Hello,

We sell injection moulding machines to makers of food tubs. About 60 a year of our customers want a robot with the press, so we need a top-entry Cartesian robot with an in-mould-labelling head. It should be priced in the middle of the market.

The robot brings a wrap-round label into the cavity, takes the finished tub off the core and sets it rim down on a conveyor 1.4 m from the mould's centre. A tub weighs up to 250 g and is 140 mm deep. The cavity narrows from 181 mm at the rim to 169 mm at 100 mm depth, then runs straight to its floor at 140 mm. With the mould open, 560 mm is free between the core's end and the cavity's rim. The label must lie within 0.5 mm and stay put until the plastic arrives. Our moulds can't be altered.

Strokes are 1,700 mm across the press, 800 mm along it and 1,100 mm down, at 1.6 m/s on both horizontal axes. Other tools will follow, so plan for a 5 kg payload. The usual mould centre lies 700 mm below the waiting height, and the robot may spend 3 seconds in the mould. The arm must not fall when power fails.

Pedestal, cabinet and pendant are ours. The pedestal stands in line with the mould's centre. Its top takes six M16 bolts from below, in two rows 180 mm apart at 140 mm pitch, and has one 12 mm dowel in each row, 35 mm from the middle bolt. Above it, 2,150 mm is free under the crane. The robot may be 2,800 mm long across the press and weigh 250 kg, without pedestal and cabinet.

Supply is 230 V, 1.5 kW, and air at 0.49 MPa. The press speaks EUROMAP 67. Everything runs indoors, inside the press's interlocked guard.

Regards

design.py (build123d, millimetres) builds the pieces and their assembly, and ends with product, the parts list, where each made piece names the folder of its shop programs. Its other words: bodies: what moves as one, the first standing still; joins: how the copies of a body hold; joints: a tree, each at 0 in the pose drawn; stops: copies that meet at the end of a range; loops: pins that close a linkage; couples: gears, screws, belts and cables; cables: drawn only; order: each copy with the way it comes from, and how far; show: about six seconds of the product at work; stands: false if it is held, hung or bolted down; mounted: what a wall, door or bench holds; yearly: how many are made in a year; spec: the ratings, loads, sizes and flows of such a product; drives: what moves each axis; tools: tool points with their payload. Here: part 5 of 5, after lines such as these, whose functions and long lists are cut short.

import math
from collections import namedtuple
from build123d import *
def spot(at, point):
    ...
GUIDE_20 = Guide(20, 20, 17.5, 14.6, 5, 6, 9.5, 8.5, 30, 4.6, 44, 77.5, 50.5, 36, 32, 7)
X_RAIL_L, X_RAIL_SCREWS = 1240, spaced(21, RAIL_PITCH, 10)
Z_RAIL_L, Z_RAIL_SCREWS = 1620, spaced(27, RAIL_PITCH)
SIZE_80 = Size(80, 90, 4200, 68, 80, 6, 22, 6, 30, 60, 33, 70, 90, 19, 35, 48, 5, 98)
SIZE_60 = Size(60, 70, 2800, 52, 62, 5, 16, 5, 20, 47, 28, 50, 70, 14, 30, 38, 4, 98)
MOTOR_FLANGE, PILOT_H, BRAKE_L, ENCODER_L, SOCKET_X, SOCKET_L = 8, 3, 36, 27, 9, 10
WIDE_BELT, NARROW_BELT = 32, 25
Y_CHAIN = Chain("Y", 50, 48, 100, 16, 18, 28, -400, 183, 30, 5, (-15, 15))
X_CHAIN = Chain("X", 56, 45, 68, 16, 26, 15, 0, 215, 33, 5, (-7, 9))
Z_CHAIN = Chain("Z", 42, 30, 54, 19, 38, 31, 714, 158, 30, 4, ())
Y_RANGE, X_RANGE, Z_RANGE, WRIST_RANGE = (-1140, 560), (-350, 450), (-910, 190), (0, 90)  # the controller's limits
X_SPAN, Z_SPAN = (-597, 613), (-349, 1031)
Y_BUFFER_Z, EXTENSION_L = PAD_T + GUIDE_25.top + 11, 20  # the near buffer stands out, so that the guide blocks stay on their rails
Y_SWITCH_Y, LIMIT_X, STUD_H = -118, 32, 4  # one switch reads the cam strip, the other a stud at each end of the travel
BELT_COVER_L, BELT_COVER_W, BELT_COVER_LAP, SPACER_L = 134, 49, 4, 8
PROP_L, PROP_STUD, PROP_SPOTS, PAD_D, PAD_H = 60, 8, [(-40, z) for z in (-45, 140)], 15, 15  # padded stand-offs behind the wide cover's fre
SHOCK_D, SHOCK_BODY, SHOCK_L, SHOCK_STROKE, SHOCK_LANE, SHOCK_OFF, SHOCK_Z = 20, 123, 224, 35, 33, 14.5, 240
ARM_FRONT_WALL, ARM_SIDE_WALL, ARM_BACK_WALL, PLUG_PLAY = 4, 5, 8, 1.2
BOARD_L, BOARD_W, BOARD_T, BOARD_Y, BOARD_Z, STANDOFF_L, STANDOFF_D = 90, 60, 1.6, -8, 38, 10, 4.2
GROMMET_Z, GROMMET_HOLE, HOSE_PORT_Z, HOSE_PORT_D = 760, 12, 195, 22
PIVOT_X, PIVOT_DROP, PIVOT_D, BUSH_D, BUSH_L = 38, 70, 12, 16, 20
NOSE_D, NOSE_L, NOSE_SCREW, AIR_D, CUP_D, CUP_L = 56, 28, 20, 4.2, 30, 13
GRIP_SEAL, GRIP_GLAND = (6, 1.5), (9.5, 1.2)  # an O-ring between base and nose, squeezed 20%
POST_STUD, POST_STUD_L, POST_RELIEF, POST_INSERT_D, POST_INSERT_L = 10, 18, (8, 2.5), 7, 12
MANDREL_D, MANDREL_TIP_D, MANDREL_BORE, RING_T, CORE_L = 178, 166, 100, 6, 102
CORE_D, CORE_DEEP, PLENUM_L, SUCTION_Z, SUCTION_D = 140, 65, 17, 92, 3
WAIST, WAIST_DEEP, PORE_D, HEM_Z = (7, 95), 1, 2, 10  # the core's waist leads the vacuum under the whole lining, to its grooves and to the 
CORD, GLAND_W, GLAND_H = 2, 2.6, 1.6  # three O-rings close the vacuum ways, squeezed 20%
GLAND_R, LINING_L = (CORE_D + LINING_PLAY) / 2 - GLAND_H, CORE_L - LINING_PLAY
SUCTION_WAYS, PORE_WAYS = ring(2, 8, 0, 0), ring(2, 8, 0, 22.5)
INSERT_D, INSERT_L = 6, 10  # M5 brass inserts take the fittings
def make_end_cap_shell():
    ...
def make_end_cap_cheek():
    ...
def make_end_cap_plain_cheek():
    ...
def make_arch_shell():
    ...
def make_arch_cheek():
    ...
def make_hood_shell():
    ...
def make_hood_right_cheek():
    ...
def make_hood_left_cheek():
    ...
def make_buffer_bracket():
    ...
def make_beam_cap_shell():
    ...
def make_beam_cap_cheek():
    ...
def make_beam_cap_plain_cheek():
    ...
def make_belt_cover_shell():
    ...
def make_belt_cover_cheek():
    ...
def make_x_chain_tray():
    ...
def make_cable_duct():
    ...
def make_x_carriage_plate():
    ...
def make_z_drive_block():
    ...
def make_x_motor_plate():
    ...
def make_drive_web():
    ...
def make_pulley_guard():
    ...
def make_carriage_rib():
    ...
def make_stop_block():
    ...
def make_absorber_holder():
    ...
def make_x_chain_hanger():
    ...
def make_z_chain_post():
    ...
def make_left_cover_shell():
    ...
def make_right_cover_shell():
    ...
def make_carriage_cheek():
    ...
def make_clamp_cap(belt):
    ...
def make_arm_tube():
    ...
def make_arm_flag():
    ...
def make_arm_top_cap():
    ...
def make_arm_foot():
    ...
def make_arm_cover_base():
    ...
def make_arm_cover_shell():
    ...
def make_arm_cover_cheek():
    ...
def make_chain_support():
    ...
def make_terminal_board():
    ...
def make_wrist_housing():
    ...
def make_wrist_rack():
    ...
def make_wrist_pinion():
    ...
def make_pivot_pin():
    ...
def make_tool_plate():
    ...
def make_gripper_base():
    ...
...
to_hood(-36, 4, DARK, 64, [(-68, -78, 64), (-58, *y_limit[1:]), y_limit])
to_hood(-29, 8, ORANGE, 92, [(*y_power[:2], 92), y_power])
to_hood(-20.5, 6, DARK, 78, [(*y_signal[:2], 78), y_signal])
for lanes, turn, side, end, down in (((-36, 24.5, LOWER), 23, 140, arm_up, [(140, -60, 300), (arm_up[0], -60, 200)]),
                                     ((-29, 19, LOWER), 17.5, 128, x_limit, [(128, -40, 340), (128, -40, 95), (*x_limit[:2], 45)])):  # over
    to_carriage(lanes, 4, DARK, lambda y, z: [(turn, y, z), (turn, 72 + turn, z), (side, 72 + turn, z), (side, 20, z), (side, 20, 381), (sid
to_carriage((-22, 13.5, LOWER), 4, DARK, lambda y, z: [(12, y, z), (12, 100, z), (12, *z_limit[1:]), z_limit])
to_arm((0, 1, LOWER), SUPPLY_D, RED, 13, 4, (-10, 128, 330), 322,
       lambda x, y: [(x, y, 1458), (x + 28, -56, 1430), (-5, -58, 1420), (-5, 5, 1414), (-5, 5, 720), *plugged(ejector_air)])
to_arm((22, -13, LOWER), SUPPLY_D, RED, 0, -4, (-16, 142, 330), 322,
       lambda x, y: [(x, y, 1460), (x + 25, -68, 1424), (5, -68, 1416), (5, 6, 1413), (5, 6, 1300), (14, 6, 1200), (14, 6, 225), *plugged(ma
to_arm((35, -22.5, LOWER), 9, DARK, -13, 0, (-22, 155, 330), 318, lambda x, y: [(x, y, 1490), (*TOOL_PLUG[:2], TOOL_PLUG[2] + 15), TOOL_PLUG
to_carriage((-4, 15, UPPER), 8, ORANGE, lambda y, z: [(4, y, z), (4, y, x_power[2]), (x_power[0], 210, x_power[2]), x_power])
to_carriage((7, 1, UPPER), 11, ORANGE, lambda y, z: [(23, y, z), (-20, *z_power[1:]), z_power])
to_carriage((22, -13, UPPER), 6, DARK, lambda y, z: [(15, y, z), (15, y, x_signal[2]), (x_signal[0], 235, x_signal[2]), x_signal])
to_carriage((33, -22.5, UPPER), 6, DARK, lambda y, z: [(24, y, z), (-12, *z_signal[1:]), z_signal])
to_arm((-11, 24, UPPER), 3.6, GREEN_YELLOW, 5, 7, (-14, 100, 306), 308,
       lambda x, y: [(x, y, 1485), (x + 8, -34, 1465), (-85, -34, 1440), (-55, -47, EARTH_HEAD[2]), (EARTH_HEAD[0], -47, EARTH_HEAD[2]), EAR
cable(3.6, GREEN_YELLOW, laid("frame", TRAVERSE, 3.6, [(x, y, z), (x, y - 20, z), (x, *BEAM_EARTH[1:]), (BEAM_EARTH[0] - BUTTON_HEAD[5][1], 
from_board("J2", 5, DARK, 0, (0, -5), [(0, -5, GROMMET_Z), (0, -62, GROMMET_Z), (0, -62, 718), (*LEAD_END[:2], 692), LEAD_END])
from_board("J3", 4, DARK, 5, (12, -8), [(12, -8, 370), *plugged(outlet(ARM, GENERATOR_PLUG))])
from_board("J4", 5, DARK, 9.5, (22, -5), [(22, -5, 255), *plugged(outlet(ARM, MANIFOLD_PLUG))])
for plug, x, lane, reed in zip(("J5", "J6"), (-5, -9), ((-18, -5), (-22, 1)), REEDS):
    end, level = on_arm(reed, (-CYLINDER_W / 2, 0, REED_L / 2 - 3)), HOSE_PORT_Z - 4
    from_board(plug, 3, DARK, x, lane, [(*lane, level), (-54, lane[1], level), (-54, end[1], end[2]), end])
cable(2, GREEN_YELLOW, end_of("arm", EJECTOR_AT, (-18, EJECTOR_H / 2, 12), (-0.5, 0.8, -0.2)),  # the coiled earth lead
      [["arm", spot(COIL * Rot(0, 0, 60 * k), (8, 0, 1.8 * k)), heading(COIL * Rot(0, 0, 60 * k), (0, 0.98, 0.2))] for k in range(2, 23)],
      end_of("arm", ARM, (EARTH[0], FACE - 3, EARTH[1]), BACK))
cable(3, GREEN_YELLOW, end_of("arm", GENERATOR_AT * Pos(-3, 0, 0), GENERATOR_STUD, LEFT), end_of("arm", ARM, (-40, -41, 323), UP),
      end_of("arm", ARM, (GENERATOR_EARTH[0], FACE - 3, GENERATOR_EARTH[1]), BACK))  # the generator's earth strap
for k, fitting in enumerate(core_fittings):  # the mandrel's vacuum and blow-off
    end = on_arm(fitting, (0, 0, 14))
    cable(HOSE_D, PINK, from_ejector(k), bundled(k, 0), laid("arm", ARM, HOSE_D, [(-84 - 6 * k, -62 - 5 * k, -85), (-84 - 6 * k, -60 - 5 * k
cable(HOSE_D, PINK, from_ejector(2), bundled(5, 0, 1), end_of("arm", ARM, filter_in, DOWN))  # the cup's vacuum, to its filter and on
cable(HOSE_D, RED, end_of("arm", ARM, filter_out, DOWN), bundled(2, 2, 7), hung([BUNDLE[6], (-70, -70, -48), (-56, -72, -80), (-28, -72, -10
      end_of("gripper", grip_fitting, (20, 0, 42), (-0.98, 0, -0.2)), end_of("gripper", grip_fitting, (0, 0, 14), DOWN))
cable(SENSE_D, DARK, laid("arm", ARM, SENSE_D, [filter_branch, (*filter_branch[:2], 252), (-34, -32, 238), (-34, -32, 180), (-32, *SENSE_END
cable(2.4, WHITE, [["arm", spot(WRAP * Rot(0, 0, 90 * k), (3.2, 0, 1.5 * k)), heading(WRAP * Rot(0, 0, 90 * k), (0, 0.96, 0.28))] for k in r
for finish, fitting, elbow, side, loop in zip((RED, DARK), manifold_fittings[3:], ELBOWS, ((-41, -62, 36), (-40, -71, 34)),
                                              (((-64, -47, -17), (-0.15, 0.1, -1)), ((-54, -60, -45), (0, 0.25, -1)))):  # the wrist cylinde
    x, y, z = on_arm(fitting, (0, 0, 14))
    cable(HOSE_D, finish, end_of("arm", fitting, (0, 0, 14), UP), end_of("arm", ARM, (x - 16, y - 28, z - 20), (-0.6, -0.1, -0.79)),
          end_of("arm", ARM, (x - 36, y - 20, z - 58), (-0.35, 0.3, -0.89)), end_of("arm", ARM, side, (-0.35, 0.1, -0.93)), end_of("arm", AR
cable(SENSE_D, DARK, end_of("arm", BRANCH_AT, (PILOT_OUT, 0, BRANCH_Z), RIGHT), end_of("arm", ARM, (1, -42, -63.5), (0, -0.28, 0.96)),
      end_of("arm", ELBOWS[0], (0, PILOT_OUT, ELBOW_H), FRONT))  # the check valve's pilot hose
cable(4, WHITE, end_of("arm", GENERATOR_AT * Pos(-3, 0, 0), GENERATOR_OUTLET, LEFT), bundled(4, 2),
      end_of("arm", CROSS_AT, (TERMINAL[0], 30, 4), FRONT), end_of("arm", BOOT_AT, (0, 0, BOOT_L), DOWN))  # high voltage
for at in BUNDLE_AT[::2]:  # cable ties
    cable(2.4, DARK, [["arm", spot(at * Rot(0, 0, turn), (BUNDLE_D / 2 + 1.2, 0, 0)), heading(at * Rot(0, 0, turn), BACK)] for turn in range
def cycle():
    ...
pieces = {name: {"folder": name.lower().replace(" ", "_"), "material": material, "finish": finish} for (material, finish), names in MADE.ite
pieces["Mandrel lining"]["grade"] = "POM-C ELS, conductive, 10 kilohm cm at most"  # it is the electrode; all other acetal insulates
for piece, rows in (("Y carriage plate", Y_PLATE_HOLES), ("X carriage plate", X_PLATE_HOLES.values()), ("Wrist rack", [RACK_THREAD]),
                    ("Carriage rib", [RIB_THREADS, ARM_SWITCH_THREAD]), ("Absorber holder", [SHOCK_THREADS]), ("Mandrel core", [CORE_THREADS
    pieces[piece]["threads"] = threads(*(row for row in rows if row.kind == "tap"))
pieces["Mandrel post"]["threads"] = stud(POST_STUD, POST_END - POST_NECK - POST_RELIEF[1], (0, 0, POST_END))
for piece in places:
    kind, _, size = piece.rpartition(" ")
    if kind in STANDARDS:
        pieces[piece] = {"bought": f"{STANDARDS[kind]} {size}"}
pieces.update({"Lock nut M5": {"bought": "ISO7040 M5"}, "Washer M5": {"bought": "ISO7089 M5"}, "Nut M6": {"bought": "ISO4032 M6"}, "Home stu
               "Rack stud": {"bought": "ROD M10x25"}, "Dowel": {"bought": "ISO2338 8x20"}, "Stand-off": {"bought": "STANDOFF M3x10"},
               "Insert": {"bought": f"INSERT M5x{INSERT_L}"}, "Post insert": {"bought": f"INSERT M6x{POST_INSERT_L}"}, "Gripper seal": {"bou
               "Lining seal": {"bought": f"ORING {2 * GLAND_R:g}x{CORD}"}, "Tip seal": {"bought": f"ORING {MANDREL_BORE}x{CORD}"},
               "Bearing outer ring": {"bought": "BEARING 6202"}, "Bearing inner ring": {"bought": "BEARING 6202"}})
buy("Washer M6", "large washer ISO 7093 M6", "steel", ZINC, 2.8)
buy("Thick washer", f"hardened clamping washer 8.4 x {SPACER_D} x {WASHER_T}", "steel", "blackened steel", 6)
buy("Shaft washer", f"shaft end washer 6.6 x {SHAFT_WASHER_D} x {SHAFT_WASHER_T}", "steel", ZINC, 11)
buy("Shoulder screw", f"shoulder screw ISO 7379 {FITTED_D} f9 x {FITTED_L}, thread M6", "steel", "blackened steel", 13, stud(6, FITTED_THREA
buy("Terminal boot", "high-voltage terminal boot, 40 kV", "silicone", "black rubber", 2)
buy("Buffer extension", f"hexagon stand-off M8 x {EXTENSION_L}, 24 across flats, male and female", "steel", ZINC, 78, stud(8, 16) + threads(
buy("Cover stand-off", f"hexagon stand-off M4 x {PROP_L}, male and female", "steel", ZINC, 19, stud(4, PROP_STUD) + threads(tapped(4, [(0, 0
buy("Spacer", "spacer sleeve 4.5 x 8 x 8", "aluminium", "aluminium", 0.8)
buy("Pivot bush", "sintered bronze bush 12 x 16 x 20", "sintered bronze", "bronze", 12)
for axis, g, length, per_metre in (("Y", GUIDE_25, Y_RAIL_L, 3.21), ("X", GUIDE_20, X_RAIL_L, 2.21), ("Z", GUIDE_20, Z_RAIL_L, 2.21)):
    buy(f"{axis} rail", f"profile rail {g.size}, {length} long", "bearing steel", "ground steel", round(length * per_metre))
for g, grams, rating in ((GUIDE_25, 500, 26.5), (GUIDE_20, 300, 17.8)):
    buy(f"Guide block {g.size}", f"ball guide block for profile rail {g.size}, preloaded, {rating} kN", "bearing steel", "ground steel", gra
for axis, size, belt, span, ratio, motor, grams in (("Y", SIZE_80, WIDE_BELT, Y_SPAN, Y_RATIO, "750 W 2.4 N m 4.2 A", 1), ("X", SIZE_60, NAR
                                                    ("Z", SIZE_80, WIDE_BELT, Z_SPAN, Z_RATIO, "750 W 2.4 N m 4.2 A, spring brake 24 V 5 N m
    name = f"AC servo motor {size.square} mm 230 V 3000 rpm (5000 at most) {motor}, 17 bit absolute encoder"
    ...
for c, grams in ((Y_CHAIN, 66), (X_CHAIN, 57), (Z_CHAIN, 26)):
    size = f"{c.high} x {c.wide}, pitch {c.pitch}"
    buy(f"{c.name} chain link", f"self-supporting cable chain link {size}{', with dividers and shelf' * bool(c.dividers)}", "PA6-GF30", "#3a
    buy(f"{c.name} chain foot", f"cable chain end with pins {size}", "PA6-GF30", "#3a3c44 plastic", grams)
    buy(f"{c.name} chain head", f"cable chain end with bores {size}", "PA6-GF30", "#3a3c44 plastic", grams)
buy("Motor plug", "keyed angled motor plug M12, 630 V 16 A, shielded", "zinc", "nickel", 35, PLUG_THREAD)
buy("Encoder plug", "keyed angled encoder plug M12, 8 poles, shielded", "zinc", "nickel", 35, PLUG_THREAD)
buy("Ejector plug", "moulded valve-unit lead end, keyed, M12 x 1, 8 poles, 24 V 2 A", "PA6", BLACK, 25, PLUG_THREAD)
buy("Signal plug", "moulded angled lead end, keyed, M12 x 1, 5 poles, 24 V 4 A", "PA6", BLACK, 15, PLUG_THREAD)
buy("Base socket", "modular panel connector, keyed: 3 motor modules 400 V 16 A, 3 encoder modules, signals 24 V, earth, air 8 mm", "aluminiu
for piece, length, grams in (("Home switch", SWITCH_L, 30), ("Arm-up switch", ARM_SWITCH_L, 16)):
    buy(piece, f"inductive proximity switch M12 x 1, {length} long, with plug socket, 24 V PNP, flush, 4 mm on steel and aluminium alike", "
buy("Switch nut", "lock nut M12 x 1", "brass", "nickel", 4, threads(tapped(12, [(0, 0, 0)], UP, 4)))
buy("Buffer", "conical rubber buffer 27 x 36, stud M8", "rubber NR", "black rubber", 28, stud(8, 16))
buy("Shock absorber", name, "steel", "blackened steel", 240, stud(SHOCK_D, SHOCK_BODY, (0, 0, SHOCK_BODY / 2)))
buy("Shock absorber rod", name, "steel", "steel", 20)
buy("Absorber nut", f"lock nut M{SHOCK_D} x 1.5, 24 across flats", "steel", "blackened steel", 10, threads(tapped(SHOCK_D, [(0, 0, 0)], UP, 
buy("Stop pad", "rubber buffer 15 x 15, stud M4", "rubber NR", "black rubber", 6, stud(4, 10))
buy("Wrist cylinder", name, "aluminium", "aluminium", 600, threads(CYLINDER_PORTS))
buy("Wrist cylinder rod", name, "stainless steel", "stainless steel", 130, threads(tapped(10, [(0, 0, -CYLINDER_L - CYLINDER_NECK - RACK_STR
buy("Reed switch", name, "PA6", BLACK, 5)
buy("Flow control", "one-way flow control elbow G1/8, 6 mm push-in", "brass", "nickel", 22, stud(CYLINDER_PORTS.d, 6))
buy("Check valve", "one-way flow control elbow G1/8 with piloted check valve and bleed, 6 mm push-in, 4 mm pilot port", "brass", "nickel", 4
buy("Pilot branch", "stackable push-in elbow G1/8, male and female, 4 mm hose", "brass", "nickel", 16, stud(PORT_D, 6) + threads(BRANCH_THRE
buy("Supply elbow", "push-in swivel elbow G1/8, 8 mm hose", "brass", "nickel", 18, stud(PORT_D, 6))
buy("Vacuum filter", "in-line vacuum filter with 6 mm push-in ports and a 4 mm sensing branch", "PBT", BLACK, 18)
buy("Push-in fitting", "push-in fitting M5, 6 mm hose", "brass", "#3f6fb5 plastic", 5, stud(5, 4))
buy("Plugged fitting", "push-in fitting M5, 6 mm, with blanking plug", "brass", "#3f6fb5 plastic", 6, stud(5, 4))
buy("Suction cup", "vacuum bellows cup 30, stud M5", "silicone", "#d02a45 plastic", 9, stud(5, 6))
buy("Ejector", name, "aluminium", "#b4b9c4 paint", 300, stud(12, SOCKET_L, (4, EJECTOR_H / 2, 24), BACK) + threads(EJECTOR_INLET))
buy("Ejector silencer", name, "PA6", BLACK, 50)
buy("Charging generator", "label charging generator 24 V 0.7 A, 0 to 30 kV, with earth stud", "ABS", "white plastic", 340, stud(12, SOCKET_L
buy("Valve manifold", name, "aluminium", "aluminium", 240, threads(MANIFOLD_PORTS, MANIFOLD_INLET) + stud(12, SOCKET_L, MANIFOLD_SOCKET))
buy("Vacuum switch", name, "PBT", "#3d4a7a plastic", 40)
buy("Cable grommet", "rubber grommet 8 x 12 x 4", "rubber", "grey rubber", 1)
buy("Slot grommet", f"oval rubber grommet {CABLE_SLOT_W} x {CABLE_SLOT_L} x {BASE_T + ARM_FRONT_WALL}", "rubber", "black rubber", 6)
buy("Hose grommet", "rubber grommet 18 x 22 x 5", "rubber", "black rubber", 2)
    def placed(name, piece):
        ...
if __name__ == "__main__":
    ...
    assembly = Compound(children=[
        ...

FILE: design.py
        *placed("Buffer", make_buffer()),  # Buffer
        *placed("Buffer extension", make_stand_off(8, 24, EXTENSION_L, 16, 17)),  # Buffer extension
        *placed("X rail", make_rail(GUIDE_20, X_RAIL_L, X_RAIL_SCREWS)),  # X rail
        *placed("X chain tray", make_x_chain_tray()),  # X chain tray
        *placed("Cable duct", make_cable_duct()),  # Cable duct
        *placed("X carriage plate", make_x_carriage_plate()),  # X carriage plate
        *placed("Guide block 20", make_guide_block(GUIDE_20)),  # Guide block 20
        *placed("Carriage rib", make_carriage_rib()),  # Carriage rib
        *placed("Cover stand-off", make_stand_off(4, 7, PROP_L, PROP_STUD, 12)),  # Cover stand-off
        *placed("Stop pad", make_stop_pad()),  # Stop pad
        *placed("Stop block", make_stop_block()),  # Stop block
        *placed("Absorber holder", make_absorber_holder()),  # Absorber holder
        *placed("Shock absorber", make_absorber_body()),  # Shock absorber
        *placed("Shock absorber rod", make_absorber_rod()),  # Shock absorber rod
        *placed("Absorber nut", make_nut(SHOCK_D, 24, 6)),  # Absorber nut
        *placed("X motor plate", make_x_motor_plate()),  # X motor plate
        *placed("X reducer", make_reducer(SIZE_60)),  # X reducer
        *placed("X reducer output", make_reducer_output(SIZE_60, NARROW_BELT)),  # X reducer output
        *placed("X reducer input", make_reducer_input(SIZE_60)),  # X reducer input
        *placed("Key 5", make_key(SIZE_60)),  # Key 5
        *placed("X pulley", make_pulley(SIZE_60, NARROW_BELT)),  # X pulley
        *placed("X motor stator", make_motor_stator(SIZE_60)),  # X motor stator
        *placed("X motor rotor", make_motor_rotor(SIZE_60, 0)),  # X motor rotor
        *placed("X motor encoder", make_motor_encoder(SIZE_60)),  # X motor encoder
        *placed("Drive web", make_drive_web()),  # Drive web
        *placed("Pulley guard", make_pulley_guard()),  # Pulley guard
        *placed("Z drive block", make_z_drive_block()),  # Z drive block
        *placed("Z chain post", make_z_chain_post()),  # Z chain post
        *placed("X chain hanger", make_x_chain_hanger()),  # X chain hanger
        *placed("Z reducer", make_reducer(SIZE_80)),  # Z reducer
        *placed("Z reducer output", make_reducer_output(SIZE_80, WIDE_BELT)),  # Z reducer output
        *placed("Z reducer input", make_reducer_input(SIZE_80)),  # Z reducer input
        *placed("Z pulley", make_pulley(SIZE_80, WIDE_BELT)),  # Z pulley
        *placed("Z motor stator", make_motor_stator(SIZE_80)),  # Z motor stator
        *placed("Z motor rotor", make_motor_rotor(SIZE_80, BRAKE_L)),  # Z motor rotor
        *placed("Z motor encoder", make_motor_encoder(SIZE_80)),  # Z motor encoder
        *placed("Z motor brake", make_motor_brake(SIZE_80)),  # Z motor brake
        *placed("X belt", make_belt_run(X_SPAN, NARROW_BELT)),  # X belt
        *placed("X belt loop", make_belt_loop(NARROW_BELT)),  # X belt loop
        *placed("Narrow clamp cap", make_clamp_cap(NARROW_BELT)),  # Narrow clamp cap
        *placed("Washer M6", make_washer(6.4, 18, 1.6)),  # Washer M6
        *placed("Home stud", make_hex_bolt(6, 10, 10, STUD_H)),  # Home stud
        *placed("Buffer bracket", make_buffer_bracket()),  # Buffer bracket
        *placed("Arm tube", make_arm_tube()),  # Arm tube
        *placed("Z rail", make_rail(GUIDE_20, Z_RAIL_L, Z_RAIL_SCREWS)),  # Z rail
        *placed("Arm flag", make_arm_flag()),  # Arm flag
        *placed("Z belt", make_belt_run(Z_SPAN, WIDE_BELT)),  # Z belt
        *placed("Z belt loop", make_belt_loop(WIDE_BELT)),  # Z belt loop
        *placed("Arm top cap", make_arm_top_cap()),  # Arm top cap
        *placed("Wrist housing", make_wrist_housing()),  # Wrist housing
        *placed("Pivot bush", make_washer(PIVOT_D + 0.04, BUSH_D, BUSH_L)),  # Pivot bush
        *placed("Wrist cylinder", make_cylinder()),  # Wrist cylinder
        *placed("Wrist cylinder rod", make_cylinder_rod()),  # Wrist cylinder rod
        *placed("Reed switch", make_reed_switch()),  # Reed switch
        *placed("Rack stud", make_threaded_rod(10, 25)),  # Rack stud
        *placed("Wrist rack", make_wrist_rack()),  # Wrist rack
        *placed("Arm foot", make_arm_foot()),  # Arm foot
        *placed("Wrist pinion", make_wrist_pinion()),  # Wrist pinion
        *placed("Pivot pin", make_pivot_pin()),  # Pivot pin
        *placed("Flow control", make_elbow()),  # Flow control
        *placed("Check valve", make_check_valve()),  # Check valve
        *placed("Pilot branch", make_pilot_branch()),  # Pilot branch
        *placed("Tool plate", make_tool_plate()),  # Tool plate
        *placed("Nut M6", make_nut(6, 10, 5.2)),  # Nut M6
        *placed("Gripper base", make_gripper_base()),  # Gripper base
        *placed("Gripper seal", make_o_ring(*GRIP_SEAL)),  # Gripper seal
        *placed("Gripper nose", make_gripper_nose()),  # Gripper nose
        *placed("Suction cup", make_cup()),  # Suction cup
        *placed("Push-in fitting", make_fitting()),  # Push-in fitting
        *placed("Mandrel core", make_mandrel_core()),  # Mandrel core
        *placed("Insert", make_insert(5, INSERT_D, INSERT_L)),  # Insert
        *placed("Mandrel lining", make_mandrel_lining()),  # Mandrel lining
        *placed("Lining seal", make_o_ring(2 * GLAND_R, CORD)),  # Lining seal
        *placed("Tip seal", make_o_ring(MANDREL_BORE, CORD)),  # Tip seal
        *placed("Mandrel tip", make_mandrel_tip()),  # Mandrel tip
        *placed("Mandrel ring", make_mandrel_ring()),  # Mandrel ring
        *placed("Mandrel post", make_mandrel_post()),  # Mandrel post
        *placed("Post insert", make_insert(6, POST_INSERT_D, POST_INSERT_L)),  # Post insert
        *placed("Terminal boot", make_boot()),  # Terminal boot
        *placed("Mandrel cross plate", make_mandrel_cross_plate()),  # Mandrel cross plate
        *placed("Mandrel side plate", make_mandrel_side_plate()),  # Mandrel side plate
        *placed("Shoulder screw", make_shoulder_screw()),  # Shoulder screw
        *placed("Ejector", make_ejector()),  # Ejector
        *placed("Ejector silencer", make_silencer()),  # Ejector silencer
        *placed("Ejector plug", make_straight_plug()),  # Ejector plug
        *placed("Supply elbow", make_supply_elbow()),  # Supply elbow
        *placed("Vacuum filter", make_filter()),  # Vacuum filter
        *placed("Charging generator", make_generator()),  # Charging generator
        *placed("Valve manifold", make_manifold()),  # Valve manifold
        *placed("Vacuum switch", make_vacuum_switch()),  # Vacuum switch
        *placed("Plugged fitting", make_plugged_fitting()),  # Plugged fitting
        *placed("Cable grommet", make_grommet(GROMMET_HOLE, ARM_FRONT_WALL)),  # Cable grommet
        *placed("Hose grommet", make_grommet(HOSE_PORT_D, ARM_SIDE_WALL)),  # Hose grommet
        *placed("Arm cover base", make_arm_cover_base()),  # Arm cover base
        *placed("Stand-off", make_washer(3, STANDOFF_D, STANDOFF_L)),  # Stand-off
        *placed("Slot grommet", make_slot_grommet()),  # Slot grommet
        *placed("Terminal board", make_terminal_board()),  # Terminal board
        *placed("Y chain foot", make_chain_end(Y_CHAIN, False)),  # Y chain foot
        *placed("Lock nut M5", make_lock_nut()),  # Lock nut M5
        *placed("Y chain head", make_chain_end(Y_CHAIN, True)),  # Y chain head
        *placed("Y chain link", make_chain_link(Y_CHAIN)),  # Y chain link
        *placed("X chain foot", make_chain_end(X_CHAIN, False)),  # X chain foot
        *placed("X chain head", make_chain_end(X_CHAIN, True)),  # X chain head
        *placed("X chain link", make_chain_link(X_CHAIN)),  # X chain link
        *placed("Z chain foot", make_chain_end(Z_CHAIN, False)),  # Z chain foot
        *placed("Z chain head", make_chain_end(Z_CHAIN, True)),  # Z chain head
        *placed("Z chain link", make_chain_link(Z_CHAIN)),  # Z chain link
        *placed("End cap shell", make_end_cap_shell()),  # End cap shell
        *placed("End cap cheek", make_end_cap_cheek()),  # End cap cheek
        *placed("End cap plain cheek", make_end_cap_plain_cheek()),  # End cap plain cheek
        *placed("Arch shell", make_arch_shell()),  # Arch shell
        *placed("Arch cheek", make_arch_cheek()),  # Arch cheek
        *placed("Hood shell", make_hood_shell()),  # Hood shell
        *placed("Hood left cheek", make_hood_left_cheek()),  # Hood left cheek
        *placed("Hood right cheek", make_hood_right_cheek()),  # Hood right cheek
        *placed("Beam cap shell", make_beam_cap_shell()),  # Beam cap shell
        *placed("Beam cap cheek", make_beam_cap_cheek()),  # Beam cap cheek
        *placed("Beam cap plain cheek", make_beam_cap_plain_cheek()),  # Beam cap plain cheek
        *placed("Spacer", make_washer(4.5, 8, SPACER_L)),  # Spacer
        *placed("Belt cover shell", make_belt_cover_shell()),  # Belt cover shell
        *placed("Belt cover cheek", make_belt_cover_cheek()),  # Belt cover cheek
        *placed("Left cover shell", make_left_cover_shell()),  # Left cover shell
        *placed("Carriage cheek", make_carriage_cheek()),  # Carriage cheek
        *placed("Right cover shell", make_right_cover_shell()),  # Right cover shell
        *placed("Arm cover shell", make_arm_cover_shell()),  # Arm cover shell
        *placed("Arm cover cheek", make_arm_cover_cheek()),  # Arm cover cheek
        *placed("Chain support", make_chain_support()),  # Chain support
        *placed("Button screw M4x8", make_button_screw(4, 8)),  # Button screw M4x8
        *placed("Button screw M4x12", make_button_screw(4, 12)),  # Button screw M4x12
        *placed("Button screw M4x16", make_button_screw(4, 16)),  # Button screw M4x16
        *placed("Button screw M5x8", make_button_screw(5, 8)),  # Button screw M5x8
        *placed("Button screw M5x10", make_button_screw(5, 10)),  # Button screw M5x10
        *placed("Button screw M5x16", make_button_screw(5, 16)),  # Button screw M5x16
        *placed("Button screw M8x55", make_button_screw(8, 55)),  # Button screw M8x55
        *placed("Cap screw M3x6", make_cap_screw(3, 6)),  # Cap screw M3x6
        *placed("Cap screw M4x16", make_cap_screw(4, 16)),  # Cap screw M4x16
        *placed("Cap screw M4x20", make_cap_screw(4, 20)),  # Cap screw M4x20
        *placed("Cap screw M4x25", make_cap_screw(4, 25)),  # Cap screw M4x25
        *placed("Cap screw M4x35", make_cap_screw(4, 35)),  # Cap screw M4x35
        *placed("Cap screw M5x10", make_cap_screw(5, 10)),  # Cap screw M5x10
        *placed("Cap screw M5x12", make_cap_screw(5, 12)),  # Cap screw M5x12
        *placed("Cap screw M5x16", make_cap_screw(5, 16)),  # Cap screw M5x16
        *placed("Cap screw M5x20", make_cap_screw(5, 20)),  # Cap screw M5x20
        *placed("Cap screw M5x25", make_cap_screw(5, 25)),  # Cap screw M5x25
        *placed("Cap screw M5x30", make_cap_screw(5, 30)),  # Cap screw M5x30
        *placed("Cap screw M6x12", make_cap_screw(6, 12)),  # Cap screw M6x12
        *placed("Cap screw M6x16", make_cap_screw(6, 16)),  # Cap screw M6x16
        *placed("Cap screw M6x20", make_cap_screw(6, 20)),  # Cap screw M6x20
        *placed("Cap screw M6x25", make_cap_screw(6, 25)),  # Cap screw M6x25
        *placed("Cap screw M6x35", make_cap_screw(6, 35)),  # Cap screw M6x35
        *placed("Cap screw M6x45", make_cap_screw(6, 45)),  # Cap screw M6x45
        *placed("Cap screw M6x110", make_cap_screw(6, 110)),  # Cap screw M6x110
        *placed("Cap screw M8x50", make_cap_screw(8, 50)),  # Cap screw M8x50
        *placed("Cap screw M8x60", make_cap_screw(8, 60)),  # Cap screw M8x60
        *placed("Cap screw M10x35", make_cap_screw(10, 35)),  # Cap screw M10x35
        *placed("Countersunk screw M4x12", make_countersunk_screw(4, 12)),  # Countersunk screw M4x12
        *placed("Countersunk screw M5x25", make_countersunk_screw(5, 25)),  # Countersunk screw M5x25
    ])

product = {
    "name": "Top-entry servo Cartesian robot with labelling head",
    "yearly": 60,
    "pieces": pieces,
    "bodies": bodies,
    "joins": joins,  # bushes and dowels are drawn at their nominal size
    "joints": joints,
    "stops": [{"joint": "wrist", "at": end, "between": [screw, housing]} for end, screw in zip(WRIST_RANGE, wrist_stops)],
    "couples": couples,
    "loops": loops,
    # Motor torque x ratio x 0.95, on the pulley's pitch radius; the wrist at 0.49 MPa, rated at half its pull.
    # Traverse and crosswise are rated at 4800 rpm, where their motors give 1.5 and 0.8 N m; their drives limit the peak to 4.5 and 2.4 N m.
    # Twelve meshed teeth bear 1420 N on the traverse, 1110 N crosswise and at least 1280 N on the arm, each at its top speed.
    "drives": [
        {"joint": "traverse", "by": y_motor, "rated": 445, "peak": 1340, "speed": 1600},
        {"joint": "crosswise", "by": x_motor, "rated": 240, "peak": 705, "speed": 1600},
        {"joint": "vertical", "by": z_motor, "rated": 358, "peak": 1070, "speed": 1700, "brake": True},  # its drive is limited to what the shock absorbers take; the brake holds 785 N
        {"joint": "wrist", "by": [barrel, rod], "rated": 10, "peak": 21, "speed": 225}],
    "tools": [{"on": "Suction cup-1", "at": spot(NOSE_AT, (0, 0, NOSE_L + CUP_L)), "payload_kg": 5}],  # the axes' rating; this cup holds 57 N, for tubs to 0.3 kg
    "cables": cables,
    "order": stack[0],
    "show": cycle(),
    "stands": False,  # bolted to a pedestal on the press, inside its interlocked guard: the belts run open
    "mounted": ["Traverse beam-1"],
    "spec": {"grams": 223000, "volts": 230, "watts": 1500,
             "flows": [{"of": "air", "bar": 0.8, "in": spot(grip_fitting, (0, 0, 4)), "out": spot(NOSE_AT, (0, 0, NOSE_L + 5)), "bore": 2},  # all three are 0.8 bar of vacuum
                       {"of": "air", "bar": 0.8, "in": spot(core_fittings[0], (0, 0, 4)), "out": spot(CORE_AT, (MANDREL_TIP_D / 2 - 2, 0, SUCTION_Z)), "bore": 2},
                       {"of": "air", "bar": 0.8, "in": spot(core_fittings[0], (0, 0, 4)), "out": spot(CORE_AT, (*(MANDREL_TIP_D / 2 * v for v in PORE_WAYS[0][:2]), HEM_Z)), "bore": 1}]}}
